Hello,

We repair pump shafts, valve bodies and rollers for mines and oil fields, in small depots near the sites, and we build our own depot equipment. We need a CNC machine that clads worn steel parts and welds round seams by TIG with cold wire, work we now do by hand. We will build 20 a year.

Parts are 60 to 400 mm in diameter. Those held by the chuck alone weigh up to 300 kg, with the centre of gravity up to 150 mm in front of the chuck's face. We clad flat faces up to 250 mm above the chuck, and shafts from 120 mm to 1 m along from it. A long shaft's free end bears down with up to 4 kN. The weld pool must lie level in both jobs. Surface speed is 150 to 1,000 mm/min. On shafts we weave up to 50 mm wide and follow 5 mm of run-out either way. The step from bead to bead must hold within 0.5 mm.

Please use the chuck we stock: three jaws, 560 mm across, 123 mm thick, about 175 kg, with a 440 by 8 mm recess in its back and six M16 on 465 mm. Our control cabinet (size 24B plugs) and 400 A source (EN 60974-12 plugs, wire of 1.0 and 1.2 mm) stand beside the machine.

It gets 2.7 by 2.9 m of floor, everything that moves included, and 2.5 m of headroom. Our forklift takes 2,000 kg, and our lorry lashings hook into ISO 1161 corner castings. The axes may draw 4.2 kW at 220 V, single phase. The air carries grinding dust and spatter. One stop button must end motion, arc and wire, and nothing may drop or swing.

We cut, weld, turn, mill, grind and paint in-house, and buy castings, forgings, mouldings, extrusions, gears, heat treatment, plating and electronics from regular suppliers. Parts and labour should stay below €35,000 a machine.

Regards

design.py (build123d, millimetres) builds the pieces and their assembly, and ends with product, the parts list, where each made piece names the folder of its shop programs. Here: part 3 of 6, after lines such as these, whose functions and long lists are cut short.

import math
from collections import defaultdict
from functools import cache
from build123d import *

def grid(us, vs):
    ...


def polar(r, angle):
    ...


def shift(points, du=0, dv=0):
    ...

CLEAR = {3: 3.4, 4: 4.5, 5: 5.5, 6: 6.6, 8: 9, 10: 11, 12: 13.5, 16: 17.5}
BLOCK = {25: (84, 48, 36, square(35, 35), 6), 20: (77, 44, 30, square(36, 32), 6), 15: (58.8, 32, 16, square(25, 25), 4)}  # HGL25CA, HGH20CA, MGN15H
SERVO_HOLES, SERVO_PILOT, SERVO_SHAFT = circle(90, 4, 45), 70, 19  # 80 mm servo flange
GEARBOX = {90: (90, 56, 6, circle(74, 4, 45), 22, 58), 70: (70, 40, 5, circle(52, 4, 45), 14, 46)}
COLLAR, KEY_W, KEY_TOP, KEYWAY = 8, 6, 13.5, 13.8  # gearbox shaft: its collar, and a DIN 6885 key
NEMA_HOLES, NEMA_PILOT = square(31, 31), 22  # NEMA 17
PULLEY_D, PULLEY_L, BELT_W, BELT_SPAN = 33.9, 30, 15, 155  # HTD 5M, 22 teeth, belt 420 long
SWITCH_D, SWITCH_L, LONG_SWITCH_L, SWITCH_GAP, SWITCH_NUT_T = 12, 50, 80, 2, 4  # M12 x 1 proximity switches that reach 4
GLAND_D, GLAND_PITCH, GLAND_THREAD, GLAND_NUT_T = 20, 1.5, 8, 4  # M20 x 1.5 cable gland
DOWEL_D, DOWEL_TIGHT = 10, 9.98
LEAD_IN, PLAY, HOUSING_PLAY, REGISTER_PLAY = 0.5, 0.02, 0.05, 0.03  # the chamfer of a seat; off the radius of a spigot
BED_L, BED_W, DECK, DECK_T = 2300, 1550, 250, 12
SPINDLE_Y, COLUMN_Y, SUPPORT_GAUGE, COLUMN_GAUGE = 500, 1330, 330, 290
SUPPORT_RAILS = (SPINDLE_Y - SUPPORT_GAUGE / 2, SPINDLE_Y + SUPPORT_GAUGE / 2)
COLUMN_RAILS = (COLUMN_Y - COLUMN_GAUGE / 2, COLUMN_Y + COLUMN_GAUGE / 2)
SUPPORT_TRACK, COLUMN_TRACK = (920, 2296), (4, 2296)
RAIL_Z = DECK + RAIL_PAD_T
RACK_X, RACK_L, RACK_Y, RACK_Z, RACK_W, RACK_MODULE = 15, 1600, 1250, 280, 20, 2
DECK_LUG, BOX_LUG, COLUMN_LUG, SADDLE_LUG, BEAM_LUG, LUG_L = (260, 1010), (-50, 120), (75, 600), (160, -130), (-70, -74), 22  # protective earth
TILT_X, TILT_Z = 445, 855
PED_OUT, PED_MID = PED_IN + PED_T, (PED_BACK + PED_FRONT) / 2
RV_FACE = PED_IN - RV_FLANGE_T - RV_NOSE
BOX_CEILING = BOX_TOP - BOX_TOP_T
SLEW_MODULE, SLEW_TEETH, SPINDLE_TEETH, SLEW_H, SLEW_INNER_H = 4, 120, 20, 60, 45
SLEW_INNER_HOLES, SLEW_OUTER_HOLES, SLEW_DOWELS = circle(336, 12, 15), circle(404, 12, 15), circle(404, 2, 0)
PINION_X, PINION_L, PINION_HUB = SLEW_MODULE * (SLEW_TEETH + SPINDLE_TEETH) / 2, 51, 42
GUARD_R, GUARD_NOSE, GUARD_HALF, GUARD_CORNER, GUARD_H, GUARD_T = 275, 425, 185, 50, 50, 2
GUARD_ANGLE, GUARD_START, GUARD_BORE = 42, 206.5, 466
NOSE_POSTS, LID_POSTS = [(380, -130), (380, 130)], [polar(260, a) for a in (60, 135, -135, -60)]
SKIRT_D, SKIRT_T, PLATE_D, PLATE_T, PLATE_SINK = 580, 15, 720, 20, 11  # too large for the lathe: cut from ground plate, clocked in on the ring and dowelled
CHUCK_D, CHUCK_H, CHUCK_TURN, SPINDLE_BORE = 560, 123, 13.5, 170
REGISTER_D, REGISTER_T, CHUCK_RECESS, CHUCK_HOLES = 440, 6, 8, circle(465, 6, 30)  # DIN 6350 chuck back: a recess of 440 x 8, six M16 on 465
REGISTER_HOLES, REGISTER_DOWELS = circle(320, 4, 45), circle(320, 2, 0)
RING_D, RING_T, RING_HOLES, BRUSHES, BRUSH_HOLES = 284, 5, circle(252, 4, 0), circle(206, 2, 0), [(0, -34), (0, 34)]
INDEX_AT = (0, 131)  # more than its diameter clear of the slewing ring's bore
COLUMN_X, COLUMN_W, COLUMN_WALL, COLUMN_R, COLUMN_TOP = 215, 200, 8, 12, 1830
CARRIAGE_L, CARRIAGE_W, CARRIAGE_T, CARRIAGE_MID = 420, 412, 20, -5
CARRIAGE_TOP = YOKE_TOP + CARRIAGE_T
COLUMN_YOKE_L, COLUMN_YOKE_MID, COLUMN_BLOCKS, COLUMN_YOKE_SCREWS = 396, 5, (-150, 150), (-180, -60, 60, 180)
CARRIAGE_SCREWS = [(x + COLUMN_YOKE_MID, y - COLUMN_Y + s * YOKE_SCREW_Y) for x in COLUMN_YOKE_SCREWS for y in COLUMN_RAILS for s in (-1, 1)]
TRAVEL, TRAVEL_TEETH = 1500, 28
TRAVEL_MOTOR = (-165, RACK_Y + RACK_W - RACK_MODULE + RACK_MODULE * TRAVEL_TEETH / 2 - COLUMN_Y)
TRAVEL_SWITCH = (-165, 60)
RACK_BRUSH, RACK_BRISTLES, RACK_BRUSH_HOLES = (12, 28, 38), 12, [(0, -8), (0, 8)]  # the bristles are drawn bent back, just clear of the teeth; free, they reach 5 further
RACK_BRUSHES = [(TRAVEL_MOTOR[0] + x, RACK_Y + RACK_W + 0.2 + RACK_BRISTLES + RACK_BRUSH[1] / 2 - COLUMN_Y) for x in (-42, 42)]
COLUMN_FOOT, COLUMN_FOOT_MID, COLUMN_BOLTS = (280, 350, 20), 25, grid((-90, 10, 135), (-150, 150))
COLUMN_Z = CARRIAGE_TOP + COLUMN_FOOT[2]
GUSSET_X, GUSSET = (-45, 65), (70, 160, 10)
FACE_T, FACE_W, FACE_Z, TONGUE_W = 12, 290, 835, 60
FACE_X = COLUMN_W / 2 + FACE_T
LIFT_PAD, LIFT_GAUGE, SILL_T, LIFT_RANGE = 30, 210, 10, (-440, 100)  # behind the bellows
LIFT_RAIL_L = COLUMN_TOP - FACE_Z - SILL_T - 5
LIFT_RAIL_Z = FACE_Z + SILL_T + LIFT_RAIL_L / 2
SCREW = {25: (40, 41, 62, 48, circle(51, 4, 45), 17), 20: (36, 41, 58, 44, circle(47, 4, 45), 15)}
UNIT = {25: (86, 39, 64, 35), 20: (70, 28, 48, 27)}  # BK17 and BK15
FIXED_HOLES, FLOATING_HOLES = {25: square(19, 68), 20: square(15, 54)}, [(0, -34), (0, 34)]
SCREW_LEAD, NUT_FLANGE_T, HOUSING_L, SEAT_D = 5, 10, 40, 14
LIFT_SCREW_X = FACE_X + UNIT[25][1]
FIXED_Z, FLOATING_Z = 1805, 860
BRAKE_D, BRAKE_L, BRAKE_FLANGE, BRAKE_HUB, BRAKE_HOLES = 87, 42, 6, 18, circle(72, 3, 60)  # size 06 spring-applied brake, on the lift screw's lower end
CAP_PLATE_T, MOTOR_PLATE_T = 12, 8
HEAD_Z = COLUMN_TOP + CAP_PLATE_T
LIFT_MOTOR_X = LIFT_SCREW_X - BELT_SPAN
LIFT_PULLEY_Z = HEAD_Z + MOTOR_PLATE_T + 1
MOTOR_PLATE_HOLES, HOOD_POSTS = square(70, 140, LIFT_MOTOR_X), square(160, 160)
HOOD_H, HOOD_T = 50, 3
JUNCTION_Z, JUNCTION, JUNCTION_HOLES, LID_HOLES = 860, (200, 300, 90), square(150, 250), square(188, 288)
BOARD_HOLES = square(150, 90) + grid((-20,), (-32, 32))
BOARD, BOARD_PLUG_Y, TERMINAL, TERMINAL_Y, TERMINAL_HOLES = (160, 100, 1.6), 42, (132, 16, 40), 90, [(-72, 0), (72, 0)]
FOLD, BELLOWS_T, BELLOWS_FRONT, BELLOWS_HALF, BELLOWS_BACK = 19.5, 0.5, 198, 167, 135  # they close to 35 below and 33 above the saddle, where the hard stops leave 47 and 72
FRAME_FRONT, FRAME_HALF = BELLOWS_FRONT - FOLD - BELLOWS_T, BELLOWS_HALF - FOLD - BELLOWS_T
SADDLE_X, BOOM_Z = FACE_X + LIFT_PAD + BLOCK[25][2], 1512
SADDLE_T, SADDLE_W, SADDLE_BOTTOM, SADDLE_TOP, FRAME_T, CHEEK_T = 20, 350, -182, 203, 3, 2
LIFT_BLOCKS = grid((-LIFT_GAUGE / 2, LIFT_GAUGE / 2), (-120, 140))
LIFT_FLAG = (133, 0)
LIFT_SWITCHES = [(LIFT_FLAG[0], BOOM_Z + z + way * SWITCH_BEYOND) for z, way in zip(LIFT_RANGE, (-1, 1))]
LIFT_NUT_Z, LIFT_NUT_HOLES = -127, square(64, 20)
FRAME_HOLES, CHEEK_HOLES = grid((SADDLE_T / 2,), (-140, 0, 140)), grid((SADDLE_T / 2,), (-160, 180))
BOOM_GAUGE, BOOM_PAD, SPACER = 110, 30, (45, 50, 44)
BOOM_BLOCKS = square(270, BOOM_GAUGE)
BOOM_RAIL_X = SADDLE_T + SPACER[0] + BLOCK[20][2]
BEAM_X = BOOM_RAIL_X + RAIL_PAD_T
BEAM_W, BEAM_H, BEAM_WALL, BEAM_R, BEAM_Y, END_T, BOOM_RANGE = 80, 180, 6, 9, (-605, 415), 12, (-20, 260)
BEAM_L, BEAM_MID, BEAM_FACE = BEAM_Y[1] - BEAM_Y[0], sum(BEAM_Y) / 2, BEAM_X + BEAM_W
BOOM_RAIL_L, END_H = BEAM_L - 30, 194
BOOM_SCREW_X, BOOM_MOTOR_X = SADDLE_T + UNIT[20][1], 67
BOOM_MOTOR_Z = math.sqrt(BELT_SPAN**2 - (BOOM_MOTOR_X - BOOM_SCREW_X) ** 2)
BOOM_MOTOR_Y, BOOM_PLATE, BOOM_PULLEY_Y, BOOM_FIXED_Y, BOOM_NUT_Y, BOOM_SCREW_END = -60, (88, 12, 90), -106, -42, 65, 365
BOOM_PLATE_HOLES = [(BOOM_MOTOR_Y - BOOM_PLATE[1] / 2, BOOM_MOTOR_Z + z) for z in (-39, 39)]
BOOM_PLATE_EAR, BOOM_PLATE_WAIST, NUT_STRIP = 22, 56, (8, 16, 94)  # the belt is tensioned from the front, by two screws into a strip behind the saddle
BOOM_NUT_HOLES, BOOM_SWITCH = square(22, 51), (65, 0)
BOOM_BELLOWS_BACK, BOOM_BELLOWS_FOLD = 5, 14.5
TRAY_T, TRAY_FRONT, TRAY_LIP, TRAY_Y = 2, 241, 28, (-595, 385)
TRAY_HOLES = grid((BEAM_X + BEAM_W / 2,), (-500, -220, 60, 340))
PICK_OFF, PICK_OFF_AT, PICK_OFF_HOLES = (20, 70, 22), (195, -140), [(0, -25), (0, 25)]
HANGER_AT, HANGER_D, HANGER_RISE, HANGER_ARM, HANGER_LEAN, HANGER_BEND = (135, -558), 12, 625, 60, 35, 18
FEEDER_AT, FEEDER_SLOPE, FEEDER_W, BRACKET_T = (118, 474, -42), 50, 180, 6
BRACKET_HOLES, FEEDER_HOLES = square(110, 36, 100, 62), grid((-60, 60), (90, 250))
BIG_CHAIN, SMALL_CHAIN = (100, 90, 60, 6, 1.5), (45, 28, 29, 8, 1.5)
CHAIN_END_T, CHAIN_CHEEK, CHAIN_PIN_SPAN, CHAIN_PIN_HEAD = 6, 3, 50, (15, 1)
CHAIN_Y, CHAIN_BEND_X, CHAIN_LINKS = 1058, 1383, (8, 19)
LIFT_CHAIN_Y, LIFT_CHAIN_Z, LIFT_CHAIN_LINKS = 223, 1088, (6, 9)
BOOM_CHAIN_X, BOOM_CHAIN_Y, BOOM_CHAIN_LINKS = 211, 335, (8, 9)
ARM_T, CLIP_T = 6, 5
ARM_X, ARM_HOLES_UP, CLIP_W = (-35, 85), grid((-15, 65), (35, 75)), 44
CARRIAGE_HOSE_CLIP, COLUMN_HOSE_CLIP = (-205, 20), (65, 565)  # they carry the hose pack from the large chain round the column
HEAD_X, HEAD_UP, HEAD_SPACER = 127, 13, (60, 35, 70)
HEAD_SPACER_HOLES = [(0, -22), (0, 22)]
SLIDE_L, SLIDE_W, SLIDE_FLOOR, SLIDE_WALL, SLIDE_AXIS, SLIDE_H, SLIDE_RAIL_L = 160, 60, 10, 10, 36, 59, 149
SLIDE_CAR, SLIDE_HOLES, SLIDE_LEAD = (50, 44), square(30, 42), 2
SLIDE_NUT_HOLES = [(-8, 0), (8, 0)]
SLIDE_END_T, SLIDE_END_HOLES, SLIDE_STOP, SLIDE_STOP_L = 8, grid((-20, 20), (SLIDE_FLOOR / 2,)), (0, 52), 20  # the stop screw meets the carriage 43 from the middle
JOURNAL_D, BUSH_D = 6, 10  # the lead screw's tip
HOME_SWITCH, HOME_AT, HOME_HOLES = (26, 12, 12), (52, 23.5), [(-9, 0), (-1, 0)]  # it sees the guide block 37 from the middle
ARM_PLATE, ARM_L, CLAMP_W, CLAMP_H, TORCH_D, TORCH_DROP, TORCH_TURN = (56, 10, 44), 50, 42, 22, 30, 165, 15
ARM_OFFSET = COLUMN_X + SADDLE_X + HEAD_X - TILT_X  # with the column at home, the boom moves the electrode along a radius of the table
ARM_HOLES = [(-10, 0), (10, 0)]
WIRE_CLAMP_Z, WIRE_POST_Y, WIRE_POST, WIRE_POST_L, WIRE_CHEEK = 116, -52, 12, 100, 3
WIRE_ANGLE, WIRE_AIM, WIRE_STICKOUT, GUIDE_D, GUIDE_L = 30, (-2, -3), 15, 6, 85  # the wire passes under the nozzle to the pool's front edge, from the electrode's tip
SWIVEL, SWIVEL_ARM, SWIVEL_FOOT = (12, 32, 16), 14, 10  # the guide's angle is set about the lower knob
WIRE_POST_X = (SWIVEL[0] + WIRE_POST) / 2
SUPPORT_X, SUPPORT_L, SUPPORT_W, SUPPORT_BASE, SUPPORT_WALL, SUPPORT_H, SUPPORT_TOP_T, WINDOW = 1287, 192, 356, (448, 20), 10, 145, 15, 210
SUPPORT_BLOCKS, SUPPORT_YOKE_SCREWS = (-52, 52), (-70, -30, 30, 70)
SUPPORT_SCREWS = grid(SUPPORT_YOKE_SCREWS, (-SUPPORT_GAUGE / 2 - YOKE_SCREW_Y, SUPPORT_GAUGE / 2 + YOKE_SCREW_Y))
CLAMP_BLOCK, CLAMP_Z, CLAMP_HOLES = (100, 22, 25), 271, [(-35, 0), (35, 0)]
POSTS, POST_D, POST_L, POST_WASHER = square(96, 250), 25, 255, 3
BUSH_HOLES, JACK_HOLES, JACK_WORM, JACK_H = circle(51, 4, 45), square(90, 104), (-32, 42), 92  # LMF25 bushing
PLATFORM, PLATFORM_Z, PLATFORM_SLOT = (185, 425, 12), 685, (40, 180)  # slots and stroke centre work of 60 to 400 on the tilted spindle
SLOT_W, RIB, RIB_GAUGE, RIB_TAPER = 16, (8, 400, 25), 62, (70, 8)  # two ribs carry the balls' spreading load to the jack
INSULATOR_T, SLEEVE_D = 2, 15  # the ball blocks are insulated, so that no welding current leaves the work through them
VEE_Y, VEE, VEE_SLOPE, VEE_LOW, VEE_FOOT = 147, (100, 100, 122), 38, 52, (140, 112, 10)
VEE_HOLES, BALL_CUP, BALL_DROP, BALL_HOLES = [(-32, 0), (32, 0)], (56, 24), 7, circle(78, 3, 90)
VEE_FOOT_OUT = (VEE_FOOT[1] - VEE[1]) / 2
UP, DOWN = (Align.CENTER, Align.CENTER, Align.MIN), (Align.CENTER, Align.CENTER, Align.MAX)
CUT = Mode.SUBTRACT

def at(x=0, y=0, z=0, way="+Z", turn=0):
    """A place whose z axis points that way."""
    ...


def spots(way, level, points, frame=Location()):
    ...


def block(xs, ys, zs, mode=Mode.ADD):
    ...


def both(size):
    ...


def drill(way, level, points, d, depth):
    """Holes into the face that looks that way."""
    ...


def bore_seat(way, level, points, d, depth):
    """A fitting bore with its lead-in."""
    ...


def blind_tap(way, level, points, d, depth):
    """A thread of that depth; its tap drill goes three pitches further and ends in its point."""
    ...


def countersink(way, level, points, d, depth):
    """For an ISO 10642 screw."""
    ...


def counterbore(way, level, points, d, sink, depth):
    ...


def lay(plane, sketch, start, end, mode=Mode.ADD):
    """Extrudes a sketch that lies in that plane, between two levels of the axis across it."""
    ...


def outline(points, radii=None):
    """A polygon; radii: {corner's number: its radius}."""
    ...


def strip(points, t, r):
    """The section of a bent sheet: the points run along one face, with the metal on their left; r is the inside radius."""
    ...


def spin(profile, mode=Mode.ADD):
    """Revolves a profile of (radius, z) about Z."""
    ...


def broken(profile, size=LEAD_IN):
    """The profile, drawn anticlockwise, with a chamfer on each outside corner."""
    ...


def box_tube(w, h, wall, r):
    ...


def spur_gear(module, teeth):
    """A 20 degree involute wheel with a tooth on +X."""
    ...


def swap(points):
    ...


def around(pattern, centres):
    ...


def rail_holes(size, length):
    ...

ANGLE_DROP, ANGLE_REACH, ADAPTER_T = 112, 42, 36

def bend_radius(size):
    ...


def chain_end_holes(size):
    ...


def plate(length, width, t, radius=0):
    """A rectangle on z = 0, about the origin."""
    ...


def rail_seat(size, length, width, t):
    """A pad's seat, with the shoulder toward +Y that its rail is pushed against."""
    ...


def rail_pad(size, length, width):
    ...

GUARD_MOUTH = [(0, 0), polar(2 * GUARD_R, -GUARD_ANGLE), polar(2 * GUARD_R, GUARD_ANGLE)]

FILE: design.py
def make_nose_lid():
    # The guard's nose draws off forward, to grease the teeth and reach the pinion
    corner = 1 + GUARD_HALF / math.tan(math.radians(GUARD_ANGLE))
    with BuildPart() as p:
        with BuildSketch():
            add(outline([(1, 0), (corner, -GUARD_HALF), (GUARD_NOSE, -GUARD_HALF), (GUARD_NOSE, GUARD_HALF), (corner, GUARD_HALF)], {2: GUARD_CORNER, 3: GUARD_CORNER}))
            Circle(GUARD_BORE / 2, mode=CUT)
        extrude(amount=GUARD_T)
        drill("+Z", GUARD_T, NOSE_POSTS, CLEAR[6], GUARD_T)
    return p.part


def make_guard_band():
    with BuildPart() as p:
        with BuildSketch():
            Circle(GUARD_R)
            Circle(GUARD_R - GUARD_T, mode=CUT)
            Polygon(*GUARD_MOUTH, align=None, mode=CUT)
        extrude(amount=GUARD_H)
    return p.part


def make_guard_nose():
    with BuildPart() as p:
        lay(Plane.XY, strip([(GUARD_START, -GUARD_HALF), (GUARD_NOSE, -GUARD_HALF), (GUARD_NOSE, 0)], GUARD_T, GUARD_CORNER - GUARD_T), *both(GUARD_H))
    return p.part


SPINDLE_FACE, TRAVEL_FACE, PINION_BORE = 32, 22, GEARBOX[90][4] + 0.02


def pinion_profile(module, teeth, face):
    bore, tip = PINION_BORE / 2, module * (teeth + 2) / 2
    return [(bore + 0.5, 0), (PINION_HUB / 2 - 0.5, 0), (PINION_HUB / 2, 0.5), (PINION_HUB / 2, PINION_L - face), (tip, PINION_L - face), (tip, PINION_L), (bore + 0.5, PINION_L), (bore, PINION_L - 0.5), (bore, 0.5)]


def pinion(module, teeth, face):
    with BuildPart() as p:
        lay(Plane.XY, spur_gear(module, teeth), PINION_L - face, PINION_L)
        spin([(0, 0), *pinion_profile(module, teeth, face)[1:4], (0, PINION_L - face)])
        spin([(0, 0), *[pinion_profile(module, teeth, face)[k] for k in (0, 8, 7, 6)], (0, PINION_L)], CUT)
        block((0, KEYWAY), both(KEY_W), (0, PINION_L), CUT)
    return p.part


def make_spindle_pinion():
    return pinion(SLEW_MODULE, SPINDLE_TEETH, SPINDLE_FACE)


def make_travel_pinion():
    return pinion(RACK_MODULE, TRAVEL_TEETH, TRAVEL_FACE)


def ring(d, bore, t):
    with BuildSketch() as s:
        Circle(d / 2)
        Circle(bore / 2, mode=CUT)
    lay(Plane.XY, s.sketch, 0, t)


def make_skirt():
    with BuildPart() as p:
        ring(SKIRT_D, 366, SKIRT_T)
        drill("+Z", SKIRT_T, SLEW_OUTER_HOLES, CLEAR[10], SKIRT_T)
        drill("+Z", SKIRT_T, SLEW_DOWELS, DOWEL_D, SKIRT_T)
    return p.part


INDEX_FLAG = [polar(INDEX_AT[1], 90 - CHUCK_TURN)]


def make_faceplate():
    with BuildPart() as p:
        ring(PLATE_D, SPINDLE_BORE, PLATE_T)
        counterbore("+Z", PLATE_T, SLEW_OUTER_HOLES, 10, PLATE_SINK, PLATE_T)
        drill("+Z", PLATE_T, CHUCK_HOLES, 16, PLATE_T)
        drill("+Z", PLATE_T, REGISTER_HOLES + INDEX_FLAG, 6, PLATE_T)
        drill("+Z", PLATE_T, REGISTER_DOWELS + SLEW_DOWELS, DOWEL_TIGHT, PLATE_T)
        drill("+Z", PLATE_T, RING_HOLES, 5, PLATE_T)
    return p.part


def make_register():
    with BuildPart() as p:
        ring(REGISTER_D - 2 * REGISTER_PLAY, SPINDLE_BORE, REGISTER_T)
        countersink("+Z", REGISTER_T, REGISTER_HOLES, 6, REGISTER_T)
        drill("+Z", REGISTER_T, REGISTER_DOWELS, DOWEL_D, REGISTER_T)
    return p.part


def make_return_ring():
    with BuildPart() as p:
        ring(RING_D, SPINDLE_BORE, RING_T)
        drill("+Z", RING_T, INDEX_FLAG, 13, RING_T)
        countersink("-Z", 0, RING_HOLES, 5, RING_T)
    return p.part


# ---- The column
SINK = 7


def make_carriage():
    """About the column's centre."""
    with BuildPart() as p:
        block((CARRIAGE_MID - CARRIAGE_L / 2, CARRIAGE_MID + CARRIAGE_L / 2), both(CARRIAGE_W), (0, CARRIAGE_T))
        counterbore("+Z", CARRIAGE_T, CARRIAGE_SCREWS, 6, SINK, CARRIAGE_T)
        drill("+Z", CARRIAGE_T, COLUMN_BOLTS, 10, CARRIAGE_T)
        bore_seat("+Z", CARRIAGE_T, [TRAVEL_MOTOR], GEARBOX[90][1] + 2 * PLAY, CARRIAGE_T)
        drill("+Z", CARRIAGE_T, shift(GEARBOX[90][3], *TRAVEL_MOTOR), CLEAR[6], CARRIAGE_T)
        drill("+Z", CARRIAGE_T, [TRAVEL_SWITCH], SWITCH_D, CARRIAGE_T)
        drill("+Z", CARRIAGE_T, [CARRIAGE_HOSE_CLIP], 6, CARRIAGE_T)
        blind_tap("-Z", 0, around(RACK_BRUSH_HOLES, RACK_BRUSHES), 4, 13)
    return p.part


def make_column_foot():
    with BuildPart() as p:
        plate(*COLUMN_FOOT)
        drill("+Z", COLUMN_FOOT[2], shift(COLUMN_BOLTS, -COLUMN_FOOT_MID), CLEAR[10], COLUMN_FOOT[2])
    return p.part


CHAIN_Z = DECK + CHAIN_END_T + BIG_CHAIN[1] / 2 + bend_radius(BIG_CHAIN)
ARM_Z = 2 * CHAIN_Z - DECK
SMALL_SEAT = bend_radius(SMALL_CHAIN) + SMALL_CHAIN[1] / 2 + CHAIN_END_T
LIFT_CHAIN_X = SADDLE_X + SADDLE_T - SMALL_SEAT
CLIP_X, CLIP_Z = LIFT_CHAIN_X - SMALL_SEAT, LIFT_CHAIN_Z + (LIFT_CHAIN_LINKS[0] + 0.5) * SMALL_CHAIN[2]
CLIP_HOLES = [(-50, 0), (-28, 0)]
MOTOR_WAY_Z = 1600
MOTOR_WAYS = grid(both(30), (MOTOR_WAY_Z,))


def make_column_tube():
    half, high = COLUMN_W / 2, COLUMN_TOP - COLUMN_Z
    with BuildPart() as p:
        lay(Plane.XY, box_tube(COLUMN_W, COLUMN_W, COLUMN_WALL, COLUMN_R), 0, high)
        drill("-X", -half, shift(JUNCTION_HOLES, 0, JUNCTION_Z - COLUMN_Z), 5, COLUMN_WALL)
        drill("-X", -half, shift(MOTOR_WAYS, 0, -COLUMN_Z), GLAND_D, COLUMN_WALL)  # the lift motor's leads
        drill("-X", -half, shift([COLUMN_LUG], 0, -COLUMN_Z), 6, COLUMN_WALL)
        drill("-Y", -half, shift(ARM_HOLES_UP, 0, ARM_Z - COLUMN_Z), 8, COLUMN_WALL)
        drill("+Y", half, shift(CLIP_HOLES, CLIP_X, CLIP_Z - COLUMN_Z), 5, COLUMN_WALL)
        drill("+Y", half, shift([COLUMN_HOSE_CLIP], 0, -COLUMN_Z), 6, COLUMN_WALL)
    return p.part


def make_gusset():
    out, high, t = GUSSET
    with BuildPart() as p:
        lay(Plane.YZ, outline([(12, 0), (out, 0), (out, 15), (15, high), (0, high), (0, 12)]), *both(t))
    return p.part


FIXED_SCREWS, FLOATING_SCREWS = shift(swap(FIXED_HOLES[25]), 0, FIXED_Z), shift(swap(FLOATING_HOLES), 0, FLOATING_Z)


def make_column_face():
    """From x = 0; z from its lower edge, which is notched for the sill."""
    half = [(TONGUE_W / 2 + 4, SILL_T + 2), (TONGUE_W / 2 + 4, 0), (FACE_W / 2, 0), (FACE_W / 2, COLUMN_TOP - FACE_Z)]
    with BuildPart() as p:
        lay(Plane.YZ, outline(half + [(-y, z) for y, z in half[::-1]], {0: 3, 7: 3}), 0, FACE_T)
        drill("+X", FACE_T, shift(FIXED_SCREWS + FLOATING_SCREWS, 0, -FACE_Z), 8, FACE_T)
        drill("+X", FACE_T, shift(LIFT_SWITCHES, 0, -FACE_Z), SWITCH_D, FACE_T)
    return p.part


def make_lift_rail_pad():
    """Along X, with the sill at its -X end."""
    with BuildPart() as p:
        rail_seat(25, LIFT_RAIL_L, LIFT_PAD, LIFT_PAD)
        blind_tap("+Z", LIFT_PAD, rail_holes(25, LIFT_RAIL_L), 6, 15)
        blind_tap("-X", -LIFT_RAIL_L / 2, [(0, LIFT_PAD / 2)], 6, 13)
    return p.part


CAP_HALF = COLUMN_W / 2 + 6


def make_column_cap():
    with BuildPart() as p:
        block((-CAP_HALF, FACE_X), both(2 * CAP_HALF), (0, CAP_PLATE_T))
        with BuildSketch():
            with Locations((LIFT_MOTOR_X - 7, 0)):
                RectangleRounded(106, 92, 6)
        extrude(amount=CAP_PLATE_T, mode=CUT)
        drill("+Z", CAP_PLATE_T, MOTOR_PLATE_HOLES + HOOD_POSTS, 6, CAP_PLATE_T)
    return p.part


def make_lift_motor_plate():
    with BuildPart() as p:
        plate(100, 166, MOTOR_PLATE_T, 5)
        drill("+Z", MOTOR_PLATE_T, [(0, 0)], SERVO_PILOT + 0.4, MOTOR_PLATE_T)
        drill("+Z", MOTOR_PLATE_T, SERVO_HOLES, 6, MOTOR_PLATE_T)
        with BuildSketch():  # slots, to tension the belt
            with Locations(*shift(MOTOR_PLATE_HOLES, -LIFT_MOTOR_X)):
                SlotCenterToCenter(5, 7)
        extrude(amount=MOTOR_PLATE_T, mode=CUT)
    return p.part


PULLEY_GUARD = (FACE_X + 1, FRAME_FRONT - 2, 62, 196, 60)  # back, front, width at the pulley and in all, height


def make_pulley_guard():
    """It hangs from the hood's underside at z = 0 and closes the hood's front."""
    back, front, nose, w, h = PULLEY_GUARD
    half = [(back + GUARD_T, -w / 2), (back + GUARD_T, -nose / 2), (front, -nose / 2)]
    with BuildPart() as p:
        lay(Plane.XY, strip(half + [(x, -y) for x, y in half[::-1]], GUARD_T, GUARD_T), -h, 0)
    return p.part


def make_hood():
    """Its top is z = 0; its wings carry the upper bellows."""
    flat, lip = CAP_HALF - 2 * HOOD_T, strip([(CAP_HALF, 1 - HOOD_H - HOOD_T), (CAP_HALF, 0), (CAP_HALF - 20, 0)], HOOD_T, HOOD_T)
    half = [(-flat, -flat), (FACE_X + 8, -flat), (FACE_X + 8, -FRAME_HALF), (FRAME_FRONT, -FRAME_HALF)]
    with BuildPart() as p:
        lay(Plane.XY, outline(half + [(x, -y) for x, y in half[::-1]]), -HOOD_T, 0)
        lay(Plane.YZ, lip, 3 - flat, FACE_X)
        mirror(about=Plane.XZ)
        lay(Plane.XZ.rotated((0, 0, 180)), lip, 3 - flat, flat - 3)
        drill("+Z", 0, HOOD_POSTS, CLEAR[6], HOOD_T)
    return p.part


SILL_HOLES = grid((FACE_X + LIFT_PAD / 2,), both(LIFT_GAUGE))


def make_sill():
    """It ends the lower bellows and carries the brake."""
    half = [(COLUMN_W / 2 + 2, -TONGUE_W / 2), (FACE_X, -TONGUE_W / 2), (FACE_X, -FRAME_HALF), (FRAME_FRONT, -FRAME_HALF)]
    with BuildPart() as p:
        lay(Plane.XY, outline(half + [(x, -y) for x, y in half[::-1]]), 0, SILL_T)
        drill("+Z", SILL_T, [(LIFT_SCREW_X, 0)], 22, SILL_T)
        drill("+Z", SILL_T, shift(BRAKE_HOLES, LIFT_SCREW_X), 4, SILL_T)
        drill("+Z", SILL_T, SILL_HOLES, CLEAR[6], SILL_T)
    return p.part


ARM_SCREWS = shift(chain_end_holes(BIG_CHAIN), CHAIN_BEND_X - CHAIN_LINKS[1] * BIG_CHAIN[2] - COLUMN_X, CHAIN_Y - COLUMN_Y + COLUMN_W / 2)


def make_chain_arm():
    """Its corner lies against the column at y = 0, z = 0."""
    with BuildPart() as p:
        lay(Plane.YZ, strip([(CHAIN_Y - COLUMN_Y + COLUMN_W / 2 - 56, 0), (0, 0), (0, 95)], ARM_T, ARM_T), *ARM_X)
        drill("+Y", 0, ARM_HOLES_UP, CLEAR[8], ARM_T)
        drill("-Z", 0, ARM_SCREWS, CLEAR[6], ARM_T)
    return p.part


SMALL_HOLES = both(SMALL_CHAIN[0] / 2)


def make_column_clip():
    """Its corner lies against the column at x = 0, y = 0."""
    reach = LIFT_CHAIN_Y - COLUMN_W / 2
    with BuildPart() as p:
        lay(Plane.XY, strip([(-64, 0), (0, 0), (0, reach + 26)], CLIP_T, CLIP_T), *both(CLIP_W))
        drill("-Y", 0, CLIP_HOLES, CLEAR[5], CLIP_T)
        drill("+X", 0, [(reach + y, 0) for y in SMALL_HOLES], CLEAR[5], CLIP_T)
    return p.part


def make_arc_board():
    with BuildPart() as p:
        plate(*BOARD)
        drill("+Z", BOARD[2], BOARD_HOLES, 3.2, BOARD[2])
    return p.part


# ---- The saddle and the boom
LIFT_BLOCK_HOLES, BOOM_BLOCK_HOLES = around(BLOCK[25][3], LIFT_BLOCKS), around(BLOCK[20][3], BOOM_BLOCKS)
BOOM_FIXED_HOLES = shift(FIXED_HOLES[20], BOOM_FIXED_Y)
TAB_Z, TAB_Y = LIFT_CHAIN_Z + (LIFT_CHAIN_LINKS[1] + 0.5) * SMALL_CHAIN[2] - BOOM_Z, (143, 163)
BOOM_CHAIN_Z = SMALL_SEAT - BEAM_H / 2
BRIDGE_Y, BRIDGE_Z, BRIDGE_DROP = BOOM_CHAIN_Y - (BOOM_CHAIN_LINKS[1] + 0.5) * SMALL_CHAIN[2], BOOM_CHAIN_Z + SMALL_SEAT, -34
BRIDGE_HOLES = [(y, BRIDGE_DROP) for y in both(24)]


def make_saddle():
    with BuildPart() as p:
        block((0, SADDLE_T), both(SADDLE_W), (SADDLE_BOTTOM, SADDLE_TOP))
        drill("-X", 0, LIFT_BLOCK_HOLES, CLEAR[6], SADDLE_T)
        drill("-X", 0, BOOM_PLATE_HOLES, 10.5, SADDLE_T)  # wide, to tension the belt
        drill("-X", 0, [LIFT_FLAG], 10, SADDLE_T)
        drill("-X", 0, [SADDLE_LUG], 6, SADDLE_T)
        drill("-X", 0, BOOM_BLOCK_HOLES + BOOM_FIXED_HOLES, CLEAR[5], SADDLE_T)
        drill("-X", 0, shift(LIFT_NUT_HOLES, 0, LIFT_NUT_Z), CLEAR[8], SADDLE_T)
        drill("-X", 0, grid(TAB_Y, (TAB_Z,)) + shift(BRIDGE_HOLES, BRIDGE_Y, BRIDGE_Z), 5, SADDLE_T)
        drill("-X", 0, [BOOM_SWITCH], SWITCH_D, SADDLE_T)
        blind_tap("+Z", SADDLE_TOP, FRAME_HOLES, 5, 10)
        blind_tap("-Z", SADDLE_BOTTOM, FRAME_HOLES, 5, 10)
        blind_tap("+Y", SADDLE_W / 2, CHEEK_HOLES, 5, 10)
        blind_tap("-Y", -SADDLE_W / 2, CHEEK_HOLES, 5, 10)
    return p.part


def make_saddle_frame():
    half = [(-83, -FRAME_HALF), (-83, -SADDLE_W / 2 - CHEEK_T), (SADDLE_T, -SADDLE_W / 2 - CHEEK_T)]
    with BuildPart() as p:
        lay(Plane.XY, outline([(0, -FRAME_HALF), *half, *[(x, -y) for x, y in half[::-1]], (0, FRAME_HALF)], {2: 4, 5: 4}), 0, FRAME_T)
        drill("+Z", FRAME_T, FRAME_HOLES, CLEAR[5], FRAME_T)
    return p.part


def make_saddle_cheek():
    reach, high, notch = BEAM_X - 2, END_H / 2 + BOOM_BELLOWS_FOLD + BELLOWS_T, (BOOM_GAUGE + BOOM_PAD) / 2 + 3
    wing = [(SADDLE_T, -high), (reach, -high), (reach, -notch), (SADDLE_T, -notch)]
    with BuildPart() as p:
        lay(Plane.XZ, outline([(-48, SADDLE_BOTTOM), (SADDLE_T, SADDLE_BOTTOM), *wing, *[(x, -z) for x, z in wing[::-1]], (SADDLE_T, SADDLE_TOP), (-48, SADDLE_TOP)]), 0, CHEEK_T)
        drill("-Y", 0, CHEEK_HOLES, CLEAR[5], CHEEK_T)
    return p.part


LIFT_NUT_FACE = SADDLE_X - LIFT_SCREW_X


def make_lift_nut_housing():
    """About the screw."""
    with BuildPart() as p:
        block(both(2 * LIFT_NUT_FACE), both(84), both(HOUSING_L))
        bore_seat("-Z", -HOUSING_L / 2, [(0, 0)], SCREW[25][0], HOUSING_L)
        blind_tap("-Z", -HOUSING_L / 2, SCREW[25][4], 6, 13)
        blind_tap("+X", LIFT_NUT_FACE, LIFT_NUT_HOLES, 8, 18)
    return p.part


BOOM_NUT_BACK, BOOM_NUT_FACE = -21, BEAM_X - BOOM_SCREW_X


def make_boom_nut_housing():
    """About the screw."""
    with BuildPart() as p:
        block((BOOM_NUT_BACK, BOOM_NUT_FACE), both(64), both(HOUSING_L))
        bore_seat("-Z", -HOUSING_L / 2, [(0, 0)], SCREW[20][0], HOUSING_L)
        blind_tap("-Z", -HOUSING_L / 2, SCREW[20][4], 6, 13)
        drill("+X", BOOM_NUT_FACE, swap(BOOM_NUT_HOLES), CLEAR[6], BOOM_NUT_FACE - BOOM_NUT_BACK)
    return p.part


def make_block_spacer():
    with BuildPart() as p:
        block((0, SPACER[0]), both(SPACER[1]), both(SPACER[2]))
        drill("+X", SPACER[0], BLOCK[20][3], CLEAR[5], SPACER[0])
    return p.part


BELT_COVER_T, BELT_COVER_HOLES = 2, [(-BOOM_PLATE[1] / 2, z) for z in both(36)]
BOOM_PLATE_BACK = SADDLE_T - BOOM_MOTOR_X
BOOM_PLATE_FRONT = BOOM_PLATE_BACK + BOOM_PLATE[0]


def boom_plate_outline():
    ear, h = BOOM_PLATE_BACK + BOOM_PLATE_EAR, BOOM_PLATE[2]
    half = [(BOOM_PLATE_BACK, -h / 2), (ear, -h / 2), (ear, -BOOM_PLATE_WAIST / 2), (BOOM_PLATE_FRONT, -BOOM_PLATE_WAIST / 2)]
    return outline(half + [(x, -z) for x, z in half[::-1]], {2: 5.5, 5: 5.5})


def make_boom_motor_plate():
    """About the motor, whose face is y = 0."""
    t = BOOM_PLATE[1]
    with BuildPart() as p:
        lay(Plane.XZ, boom_plate_outline(), -t, 0)
        bore_seat("+Y", 0, [(0, 0)], GEARBOX[70][1] + 2 * PLAY, t)
        drill("+Y", 0, GEARBOX[70][3], CLEAR[5], t)
        drill("-X", BOOM_PLATE_BACK, shift(BOOM_PLATE_HOLES, -BOOM_MOTOR_Y, -BOOM_MOTOR_Z), CLEAR[6], BOOM_PLATE_EAR)
        blind_tap("+X", BOOM_PLATE_FRONT, BELT_COVER_HOLES, 4, 9)
    return p.part


def make_nut_strip():
    """Against the saddle's back at x = 0, level with the motor."""
    t, w, h = NUT_STRIP
    with BuildPart() as p:
        block((-t, 0), both(w), both(h))
        drill("+X", 0, [(0, z - BOOM_MOTOR_Z) for _, z in BOOM_PLATE_HOLES], 6, t)
    return p.part

def make_belt_cover():
    """About the motor, like its plate."""
    t, front, top, end, back = BELT_COVER_T, BOOM_PLATE_FRONT + BELT_COVER_T, BOOM_PLATE[2] / 2 + 4.5, -112, BOOM_PLATE_BACK + 1
    with BuildPart() as p:
        block((front - t, front), (end + 2 * t, 0), (-50, top - 2 * t))
        lay(Plane.XZ, strip([(front, 0), (front, top), (back, top)], t, t), end + 3 * t, 0)
        lay(Plane.XY, strip([(back, end), (front, end), (front, end + 30)], t, t), -38, top - 3 * t)
        drill("+X", front, BELT_COVER_HOLES, CLEAR[4], t)
    return p.part


def make_saddle_tab():
    with BuildPart() as p:
        block((0, CLIP_T), (TAB_Y[0] - 10, LIFT_CHAIN_Y + 26), both(28))
        drill("-X", 0, grid([*TAB_Y, *(LIFT_CHAIN_Y + y for y in SMALL_HOLES)], (0,)), CLEAR[5], CLIP_T)
    return p.part


def make_chain_bridge():
    """From the saddle's front, x = 0, over the beam; z = 0 is its underside."""
    reach = BOOM_CHAIN_X - SADDLE_T
    with BuildPart() as p:
        lay(Plane.XZ, strip([(reach + 26, CLIP_T), (0, CLIP_T), (0, BRIDGE_DROP - 12)], CLIP_T, CLIP_T), *both(CLIP_W))
        drill("-X", 0, BRIDGE_HOLES, CLEAR[5], CLIP_T)
        drill("-Z", 0, [(reach + x, 0) for x in SMALL_HOLES], CLEAR[5], CLIP_T)
    return p.part


BEAM_CENTRE = BEAM_X + BEAM_W / 2
HANGER_HOLE = shift([HANGER_AT], -BEAM_CENTRE, -BEAM_MID)


def make_beam():
    with BuildPart() as p:
        lay(Plane.XZ, box_tube(BEAM_W, BEAM_H, BEAM_WALL, BEAM_R), *both(BEAM_L))
        drill("-X", -BEAM_W / 2, shift(BOOM_NUT_HOLES, BOOM_NUT_Y - BEAM_MID), 6, BEAM_WALL)
        drill("-Z", -BEAM_H / 2, shift(TRAY_HOLES, -BEAM_CENTRE, -BEAM_MID), 5, BEAM_WALL)
        drill("+X", BEAM_W / 2, shift([BEAM_LUG], -BEAM_MID), 6, BEAM_WALL)
        drill("+Z", BEAM_H / 2, HANGER_HOLE, HANGER_D + 0.2, BEAM_WALL)  # the hanger leans on the top wall and screws into the bottom one
        drill("-Z", -BEAM_H / 2, HANGER_HOLE, HANGER_D, BEAM_WALL)
    return p.part


def make_boom_rail_pad():
    return rail_pad(20, BOOM_RAIL_L, BOOM_PAD)


def beam_end(holes):
    with BuildPart() as p:
        block((SADDLE_T, BEAM_FACE), (0, END_T), both(END_H))
        drill("-Y", 0, holes, 6, END_T)
    return p.part


def make_tip_plate():
    return beam_end(shift(HEAD_SPACER_HOLES, HEAD_X, HEAD_UP))


def make_tail_plate():
    return beam_end(BRACKET_HOLES)


TRAY_CHAIN_HOLES = [(BOOM_CHAIN_X + x, BOOM_CHAIN_Y - (BOOM_CHAIN_LINKS[0] + 0.5) * SMALL_CHAIN[2]) for x in SMALL_HOLES]


def make_tray():
    """Its floor's upper face is z = 0."""
    with BuildPart() as p:
        lay(Plane.XZ, strip([(BEAM_X + 12, -TRAY_T), (TRAY_FRONT, -TRAY_T), (TRAY_FRONT, TRAY_LIP - TRAY_T)], TRAY_T, 2), *TRAY_Y)
        drill("+Z", 0, TRAY_HOLES + TRAY_CHAIN_HOLES, CLEAR[5], TRAY_T)
        drill("+Z", 0, [HANGER_AT], CLEAR[HANGER_D], TRAY_T)
        drill("+Z", 0, shift(PICK_OFF_HOLES, *PICK_OFF_AT), CLEAR[4], TRAY_T)
    return p.part


TAIL_Y = BEAM_Y[1] + END_T
FEEDER_PLACE = Pos(FEEDER_AT[0], FEEDER_AT[1] - TAIL_Y, FEEDER_AT[2]) * Rot(-FEEDER_SLOPE, 0, 0)


def on_slope(y, under=0):
    """The feeder's seat, or a face that much under it, at a distance behind the tail plate."""
    slope = math.radians(FEEDER_SLOPE)
    return (y, FEEDER_AT[2] + (FEEDER_AT[1] - TAIL_Y - y) * math.tan(slope) - under / math.cos(slope))


def make_feeder_bracket():
    """Against the tail plate at y = 0."""
    with BuildPart() as p:
        lay(Plane.YZ, strip([on_slope(232), on_slope(BRACKET_T), (BRACKET_T, END_H / 2 - 3)], BRACKET_T, 8), FEEDER_AT[0] - FEEDER_W / 2, FEEDER_AT[0] + FEEDER_W / 2)
        drill("-Y", 0, BRACKET_HOLES, CLEAR[6], BRACKET_T)
        with Locations(*spots("+Z", 0, FEEDER_HOLES, FEEDER_PLACE)):
            Cylinder(CLEAR[6] / 2, BRACKET_T, align=DOWN, mode=CUT)
    return p.part


def make_feeder_gusset():
    foot = on_slope(0, BRACKET_T)[1] + END_H / 2
    with BuildPart() as p:
        lay(Plane.YZ, outline([(0, -END_H / 2), (foot / math.tan(math.radians(FEEDER_SLOPE)), -END_H / 2), on_slope(8, BRACKET_T), (0, on_slope(8, BRACKET_T)[1])]), *both(BRACKET_T))
    return p.part


HANGER_DROP, HANGER_THREADS = 25, (22, 14)
HANGER_END = (2 * HANGER_BEND + HANGER_ARM * math.sin(math.radians(HANGER_LEAN)), HANGER_RISE + HANGER_ARM * math.cos(math.radians(HANGER_LEAN)) - HANGER_DROP)


def make_hanger_rod():
    with BuildPart() as p:
        with BuildLine(Plane.YZ) as path:
            post = Line((0, 0), (0, HANGER_RISE))
            lean = JernArc(post @ 1, post % 1, HANGER_BEND, -HANGER_LEAN)
            arm = Line(lean @ 1, lean @ 1 + (lean % 1) * HANGER_ARM)
            hook = JernArc(arm @ 1, arm % 1, HANGER_BEND, HANGER_LEAN - 180)
            Line(hook @ 1, HANGER_END)
        with BuildSketch():
            Circle(HANGER_D / 2)
        sweep(path=path.line)
    return p.part


# ---- The welding head
def make_head_spacer():
    """Against the tip plate at y = 0."""
    w, t, h = HEAD_SPACER
    with BuildPart() as p:
        block(both(w), (-t, 0), both(h))
        counterbore("-Y", -t, HEAD_SPACER_HOLES, 6, SINK + 3, t)
        blind_tap("-Y", -t, swap(SLIDE_HOLES), 4, 12)
    return p.part


SLIDE_RAIL_X, SLIDE_CAR_Z, SLIDE_WALL_H, SLIDE_SINK = -5, SLIDE_FLOOR + BLOCK[15][2], SLIDE_H - 2, 6.5


@cache
def make_slide_body():
    end, wall = SLIDE_L / 2, SLIDE_L / 2 - SLIDE_WALL
    with BuildPart() as p:
        lay(Plane.XZ, outline([(-end, 0), (end, 0), (end, SLIDE_WALL_H), (wall, SLIDE_WALL_H), (wall, SLIDE_FLOOR), (-end, SLIDE_FLOOR)]), *both(SLIDE_W))
        drill("+Z", SLIDE_FLOOR, SLIDE_HOLES, CLEAR[4], SLIDE_FLOOR)
        drill("+Z", SLIDE_FLOOR, shift(rail_holes(15, SLIDE_RAIL_L), SLIDE_RAIL_X) + shift(HOME_HOLES, *HOME_AT), 3, SLIDE_FLOOR)
        drill("+X", end, [(0, SLIDE_AXIS)], NEMA_PILOT + 0.5, SLIDE_WALL)
        drill("+X", end, shift(NEMA_HOLES, 0, SLIDE_AXIS), 3, SLIDE_WALL)
        blind_tap("-X", -end, SLIDE_END_HOLES, 4, 10)
    return p.part


def make_slide_end():
    """Against the slide's end at x = 0; it carries the lead screw's tip and the stop screw."""
    with BuildPart() as p:
        block((-SLIDE_END_T, 0), both(SLIDE_W), (0, SLIDE_WALL_H))
        drill("+X", 0, [(0, SLIDE_AXIS)], BUSH_D, SLIDE_END_T)
        drill("+X", 0, SLIDE_END_HOLES, CLEAR[4], SLIDE_END_T)
        drill("+X", 0, [SLIDE_STOP], 4, SLIDE_END_T)
    return p.part


@cache
def make_slide_carriage():
    length, high, axis = SLIDE_CAR[0], SLIDE_H - SLIDE_CAR_Z, SLIDE_AXIS - SLIDE_CAR_Z
    with BuildPart() as p:
        plate(*SLIDE_CAR, high)
        counterbore("+Z", high, BLOCK[15][3], 3, SLIDE_SINK, high)
        blind_tap("+Z", high, swap(SLIDE_HOLES), 4, 12)
        drill("-X", -length / 2, [(0, axis)], 10.3, length)
        blind_tap("-X", -length / 2, shift(SLIDE_NUT_HOLES, 0, axis), 3, 8)
    return p.part


def make_arm_plate():
    """Against the weave carriage at y = 0."""
    w, t, h = ARM_PLATE
    with BuildPart() as p:
        block(both(w), (-t, 0), both(h))
        drill("+Y", 0, swap(SLIDE_HOLES), CLEAR[4], t)
        countersink("+Y", 0, ARM_HOLES, 5, t)
    return p.part


SLIT, JAW_L, PINCH_Y = 2, 34, 25


def pinch(side):
    """The torch's seat, slit toward one end, and the screw that draws it shut."""
    bore_seat("+Z", CLAMP_H / 2, [(0, 0)], TORCH_D + 2 * PLAY, CLAMP_H)
    block(both(SLIT), (0, side * JAW_L), both(CLAMP_H), CUT)
    drill("+X", CLAMP_W / 2, [(side * PINCH_Y, 0)], CLEAR[5], CLAMP_W / 2)
    drill("-X", -CLAMP_W / 2, [(side * PINCH_Y, 0)], 5, CLAMP_W / 2)


def torch_arm_outline():
    half, root = CLAMP_W / 2, 16
    corners = [(-half, -JAW_L), (half, -JAW_L), (half, -10), (ARM_OFFSET + root, 26), (ARM_OFFSET + root, ARM_L), (ARM_OFFSET - root, ARM_L), (-half, half)]
    return outline(corners, {0: 2, 1: 2, 2: 12, 3: 12, 6: 12})


def make_torch_arm():
    with BuildPart() as p:
        lay(Plane.XY, torch_arm_outline(), *both(CLAMP_H))
        pinch(-1)
        blind_tap("+Y", ARM_L, shift(ARM_HOLES, ARM_OFFSET), 5, 13)
    return p.part


POST_GUIDE = [WIRE_POST_X + x for x in both(WIRE_POST + 0.2)]


def make_wire_clamp():
    with BuildPart() as p:
        block(both(CLAMP_W), (WIRE_POST_Y - WIRE_CHEEK, JAW_L), both(CLAMP_H))
        block(POST_GUIDE, (WIRE_POST_Y - WIRE_CHEEK, WIRE_POST_Y), both(CLAMP_H), CUT)  # keeps the post upright
        pinch(1)
        blind_tap("-Y", WIRE_POST_Y, [(WIRE_POST_X, 0)], 5, 12)
    return p.part


WIRE_SLOT, WIRE_FOOT, WIRE_Y = 16, -8, WIRE_POST_Y - WIRE_POST / 2
WIRE_RUN, WIRE_RISE = polar(1, WIRE_ANGLE)
SWIVEL_AT = (WIRE_AIM[0] + SWIVEL_ARM * WIRE_RISE - WIRE_Y) / WIRE_RUN  # along the wire, from the pool
WIRE_Z = WIRE_AIM[1] + SWIVEL_AT * WIRE_RISE + SWIVEL_ARM * WIRE_RUN


def make_wire_post():
    """About the swivel's pivot."""
    with BuildPart() as p:
        block(both(WIRE_POST), both(WIRE_POST), (WIRE_FOOT, WIRE_FOOT + WIRE_POST_L))
        drill("+X", WIRE_POST / 2, [(0, 0)], CLEAR[5], WIRE_POST)
        with BuildSketch(Plane.XZ):
            with Locations((0, WIRE_CLAMP_Z - WIRE_Z)):
                SlotCenterToCenter(WIRE_SLOT, CLEAR[5], rotation=90)
        extrude(amount=WIRE_POST, both=True, mode=CUT)
    return p.part


def make_wire_swivel():
    """The guide passes along Z, and the pivot lies toward +Y."""
    w, length, h = SWIVEL
    with BuildPart() as p:
        block(both(w), (-SWIVEL_FOOT, length - SWIVEL_FOOT), both(h))
        drill("+Z", h / 2, [(0, 0)], GUIDE_D + 0.1, h)
        drill("+X", w / 2, [(SWIVEL_ARM, 0)], 5, w)
        drill("-Y", -SWIVEL_FOOT, [(0, 0)], 4, SWIVEL_FOOT)
    return p.part


# ---- The support
def make_support_base():
    with BuildPart() as p:
        plate(SUPPORT_L, *SUPPORT_BASE)
        drill("+Z", SUPPORT_BASE[1], SUPPORT_SCREWS, CLEAR[6], SUPPORT_BASE[1])
        drill("+Z", SUPPORT_BASE[1], POSTS, CLEAR[8], SUPPORT_BASE[1])  # for the key
    return p.part


def make_support_wall():
    with BuildPart() as p:
        block(both(SUPPORT_L), both(SUPPORT_WALL), (0, SUPPORT_H))
    return p.part


JAMB_W = (SUPPORT_W - WINDOW) / 2 - SUPPORT_WALL


def make_support_jamb():
    with BuildPart() as p:
        block(both(SUPPORT_WALL), both(JAMB_W), (0, SUPPORT_H))
    return p.part


def make_support_top():
    with BuildPart() as p:
        plate(SUPPORT_L, SUPPORT_W, SUPPORT_TOP_T)
        drill("+Z", SUPPORT_TOP_T, [(0, 0), *POSTS], 27, SUPPORT_TOP_T)
        drill("+Z", SUPPORT_TOP_T, around(BUSH_HOLES, POSTS), 5, SUPPORT_TOP_T)
        drill("+Z", SUPPORT_TOP_T, JACK_HOLES, 8, SUPPORT_TOP_T)
    return p.part


def make_clamp_block():
    """Against the yoke at y = 0, about the clamp screw."""
    w, t, h = CLAMP_BLOCK
    with BuildPart() as p:
        block(both(w), (-t, 0), (-9, h - 9))
        drill("-Y", -t, [(0, 0)], 8, t)
        counterbore("-Y", -t, CLAMP_HOLES, 6, SINK, t)
    return p.part


POST_PROFILE = broken([(0, 0), (POST_D / 2, 0), (POST_D / 2, POST_L), (0, POST_L)], 1)


def make_post():
    with BuildPart() as p:
        spin(POST_PROFILE)
        blind_tap("+Z", POST_L, [(0, 0)], 8, 17)
        blind_tap("-Z", 0, [(0, 0)], 8, 17)
    return p.part


def make_platform():
    t = PLATFORM[2]
    with BuildPart() as p:
        plate(*PLATFORM, 3)
        countersink("+Z", t, POSTS, 8, t)
        countersink("+Z", t, [(0, 0)], 10, t)
        with BuildSketch():
            with Locations(*[(0, side * sum(PLATFORM_SLOT) / 2) for side in (-1, 1)]):
                SlotCenterToCenter(PLATFORM_SLOT[1] - PLATFORM_SLOT[0], SLOT_W, rotation=90)
        extrude(amount=t, mode=CUT)
    return p.part


def make_platform_rib():
    """It hangs from z = 0."""
    t, length, deep = RIB
    half = [(length / 2 - RIB_TAPER[0], -deep), (length / 2, -RIB_TAPER[1]), (length / 2, 0)]
    with BuildPart() as p:
        lay(Plane.YZ, outline(half + [(-y, z) for y, z in half[::-1]]), *both(t))
    return p.part


def make_insulator():
    with BuildPart() as p:
        plate(*VEE_FOOT[:2], INSULATOR_T, 3)
        drill("+Z", INSULATOR_T, [(0, -VEE_FOOT_OUT)], CLEAR[12], INSULATOR_T)
    return p.part


def make_ball_block_foot():
    with BuildPart() as p:
        plate(*VEE_FOOT, 3)
        drill("+Z", VEE_FOOT[2], [(0, -VEE_FOOT_OUT)], CLEAR[12], VEE_FOOT[2])
        countersink("-Z", 0, shift(VEE_HOLES, 0, -VEE_FOOT_OUT), 8, VEE_FOOT[2])
    return p.part


VEE_RUN, VEE_CHAMFER = (VEE[2] - VEE_LOW) / math.tan(math.radians(VEE_SLOPE)), 4
BALL_SEAT = Pos(0, (VEE_RUN - VEE[1]) / 2, (VEE[2] + VEE_LOW) / 2) * Rot(VEE_SLOPE, 0, 0) * Pos(0, -BALL_DROP, 0)


def make_ball_block():
    """Its slope looks toward -Y."""
    w, deep, high = VEE
    with BuildPart() as p:
        lay(Plane.YZ, outline([(-deep / 2, 0), (deep / 2, 0), (deep / 2, high - VEE_CHAMFER), (deep / 2 - VEE_CHAMFER, high), (VEE_RUN - deep / 2, high), (-deep / 2, VEE_LOW)]), *both(w))
        blind_tap("-Z", 0, VEE_HOLES, 8, 18)
        blind_tap("-Z", 0, [(0, 0)], 12, 22)
        with Locations(BALL_SEAT):
            bore_seat("+Z", 0, [(0, 0)], *BALL_CUP)
            blind_tap("+Z", 0, BALL_HOLES, 5, 13)
    return p.part


# ---- Places
TILT = Pos(TILT_X, SPINDLE_Y, TILT_Z)
TABLE = TILT * Rot(0, 0, CHUCK_TURN)
COLUMN = Pos(COLUMN_X, COLUMN_Y, 0)
SADDLE = COLUMN * Pos(SADDLE_X, 0, BOOM_Z)
SUPPORT = Pos(SUPPORT_X, SPINDLE_Y, 0)
HEAD_SEAT = SADDLE * Pos(HEAD_X, BEAM_Y[0] - END_T, HEAD_UP)
ARC = HEAD_SEAT * at(0, -HEAD_SPACER[1], 0, "-Y", 90)
WEAVE = ARC * at(0, 0, SLIDE_H, "+Z", -90)
SLIDES = (ARC, WEAVE)
ARM_SEAT = HEAD_SEAT * Pos(0, -HEAD_SPACER[1] - 2 * SLIDE_H, 0)
TORCH_ARM = ARM_SEAT * Pos(-ARM_OFFSET, -ARM_PLATE[1] - ARM_L, 0)
TIP = TORCH_ARM * Pos(0, 0, -TORCH_DROP)
TORCH = TIP * Rot(0, 0, TORCH_TURN)
WIRE = TIP * Pos(WIRE_POST_X, WIRE_Y, WIRE_Z)
WIRE_LINE = TIP * Pos(0, *WIRE_AIM) * Rot(90 - WIRE_ANGLE, 0, 0)
SLIDE_ENDS = [s * Pos(-SLIDE_L / 2, 0, 0) for s in SLIDES]
HOME_SWITCHES = [s * Pos(*HOME_AT, SLIDE_FLOOR) for s in SLIDES]
REDUCER = TILT * at(0, RV_FACE, 0, "+Y")
NEAR_BEARING = TILT * at(0, -PED_OUT, 0, "+Y")
TILT_DRIVE = TILT * at(0, PED_OUT, 0, "-Y", 180)
SPINDLE_DRIVE = TILT * at(PINION_X, 0, BOX_CEILING, "+Z", 90)
TRAVEL_DRIVE = COLUMN * at(*TRAVEL_MOTOR, CARRIAGE_TOP, "-Z", -90)
BOOM_MOTOR = SADDLE * Pos(BOOM_MOTOR_X, BOOM_MOTOR_Y, BOOM_MOTOR_Z)
BOOM_DRIVE = BOOM_MOTOR * at(way="-Y")
LIFT_DRIVE = COLUMN * at(LIFT_MOTOR_X, 0, HEAD_Z, "+Z", 180)
ANGLE_L, TRAVEL_L, BOOM_L = 70, 110, 66  # gearbox lengths
ANGLED = at(ANGLE_REACH, 0, -ANGLE_DROP, "-X")
TILT_INPUT, SPINDLE_INPUT = TILT_DRIVE * ANGLED, SPINDLE_DRIVE * ANGLED * Rot(0, 0, 90)
TRAVEL_INPUT, BOOM_INPUT = TRAVEL_DRIVE * Pos(0, 0, -TRAVEL_L), BOOM_DRIVE * Pos(0, 0, -BOOM_L)
BEHIND = Pos(0, 0, -ADAPTER_T)
LIFT_SCREW = COLUMN * Pos(LIFT_SCREW_X, 0, FIXED_Z - UNIT[25][3] / 2)
LIFT_NUT = COLUMN * Pos(LIFT_SCREW_X, 0, BOOM_Z + LIFT_NUT_Z)
BOOM_SCREW = SADDLE * at(BOOM_SCREW_X, BOOM_FIXED_Y + UNIT[20][3] / 2, 0, "-Y")
BOOM_NUT = SADDLE * at(BOOM_SCREW_X, BOOM_NUT_Y, 0, "-Y")
NUT_SEAT = Pos(0, 0, -HOUSING_L / 2)
FLOATING_L = 23
LIFT_SEAT, BOOM_SEAT = LIFT_PULLEY_Z + PULLEY_L - FIXED_Z + UNIT[25][3] / 2, BOOM_FIXED_Y + UNIT[20][3] / 2 - BOOM_PULLEY_Y
LIFT_SCREW_L, LIFT_TAIL = FIXED_Z - UNIT[25][3] / 2 - FLOATING_Z - FLOATING_L / 2, FLOATING_Z + FLOATING_L / 2 - FACE_Z + BRAKE_FLANGE
BRAKE = COLUMN * Pos(LIFT_SCREW_X, 0, FACE_Z)
BRAKE_ROTOR = BRAKE * at(0, 0, -BRAKE_FLANGE, "+Z", 90)
LIFT_PULLEYS = [COLUMN * at(x, 0, LIFT_PULLEY_Z, "+Z", 90) for x in (LIFT_MOTOR_X, LIFT_SCREW_X)]
BOOM_PULLEYS = [SADDLE * at(x, BOOM_PULLEY_Y, z, "+Y", turn) for x, z, turn in ((BOOM_MOTOR_X, BOOM_MOTOR_Z, 0), (BOOM_SCREW_X, 0, 180))]
BELT_LEAN = math.degrees(math.atan2(BOOM_MOTOR_Z, BOOM_SCREW_X - BOOM_MOTOR_X))
SUPPORT_RAIL_PLACES = [Pos(sum(SUPPORT_TRACK) / 2, y, RAIL_Z) for y in SUPPORT_RAILS]
COLUMN_RAIL_PLACES = [Pos(sum(COLUMN_TRACK) / 2, y, RAIL_Z) for y in COLUMN_RAILS]
SUPPORT_BLOCK_PLACES = grid([SUPPORT_X + x for x in SUPPORT_BLOCKS], SUPPORT_RAILS)
COLUMN_BLOCK_PLACES = grid([COLUMN_X + COLUMN_YOKE_MID + x for x in COLUMN_BLOCKS], COLUMN_RAILS)
UPRIGHT, ALONG_BOOM = at(way="+X", turn=90), at(way="-X")
LIFT_RAIL_PLACES = [COLUMN * Pos(FACE_X + LIFT_PAD, y, LIFT_RAIL_Z) * UPRIGHT for y in both(LIFT_GAUGE)]
BOOM_RAIL_PLACES = [SADDLE * Pos(BOOM_RAIL_X, BEAM_MID, z) * ALONG_BOOM for z in both(BOOM_GAUGE)]
SLIDE_RAIL_PLACES = [s * Pos(SLIDE_RAIL_X, 0, SLIDE_FLOOR) for s in SLIDES]
STEPPERS = [s * at(SLIDE_L / 2, 0, SLIDE_AXIS, "-X") for s in SLIDES]
LEAD_NUTS = [s * at(-SLIDE_CAR[0] / 2, 0, SLIDE_AXIS, "-X") for s in SLIDES]
RACK = Pos(RACK_X + RACK_L / 2, RACK_Y, RACK_Z)
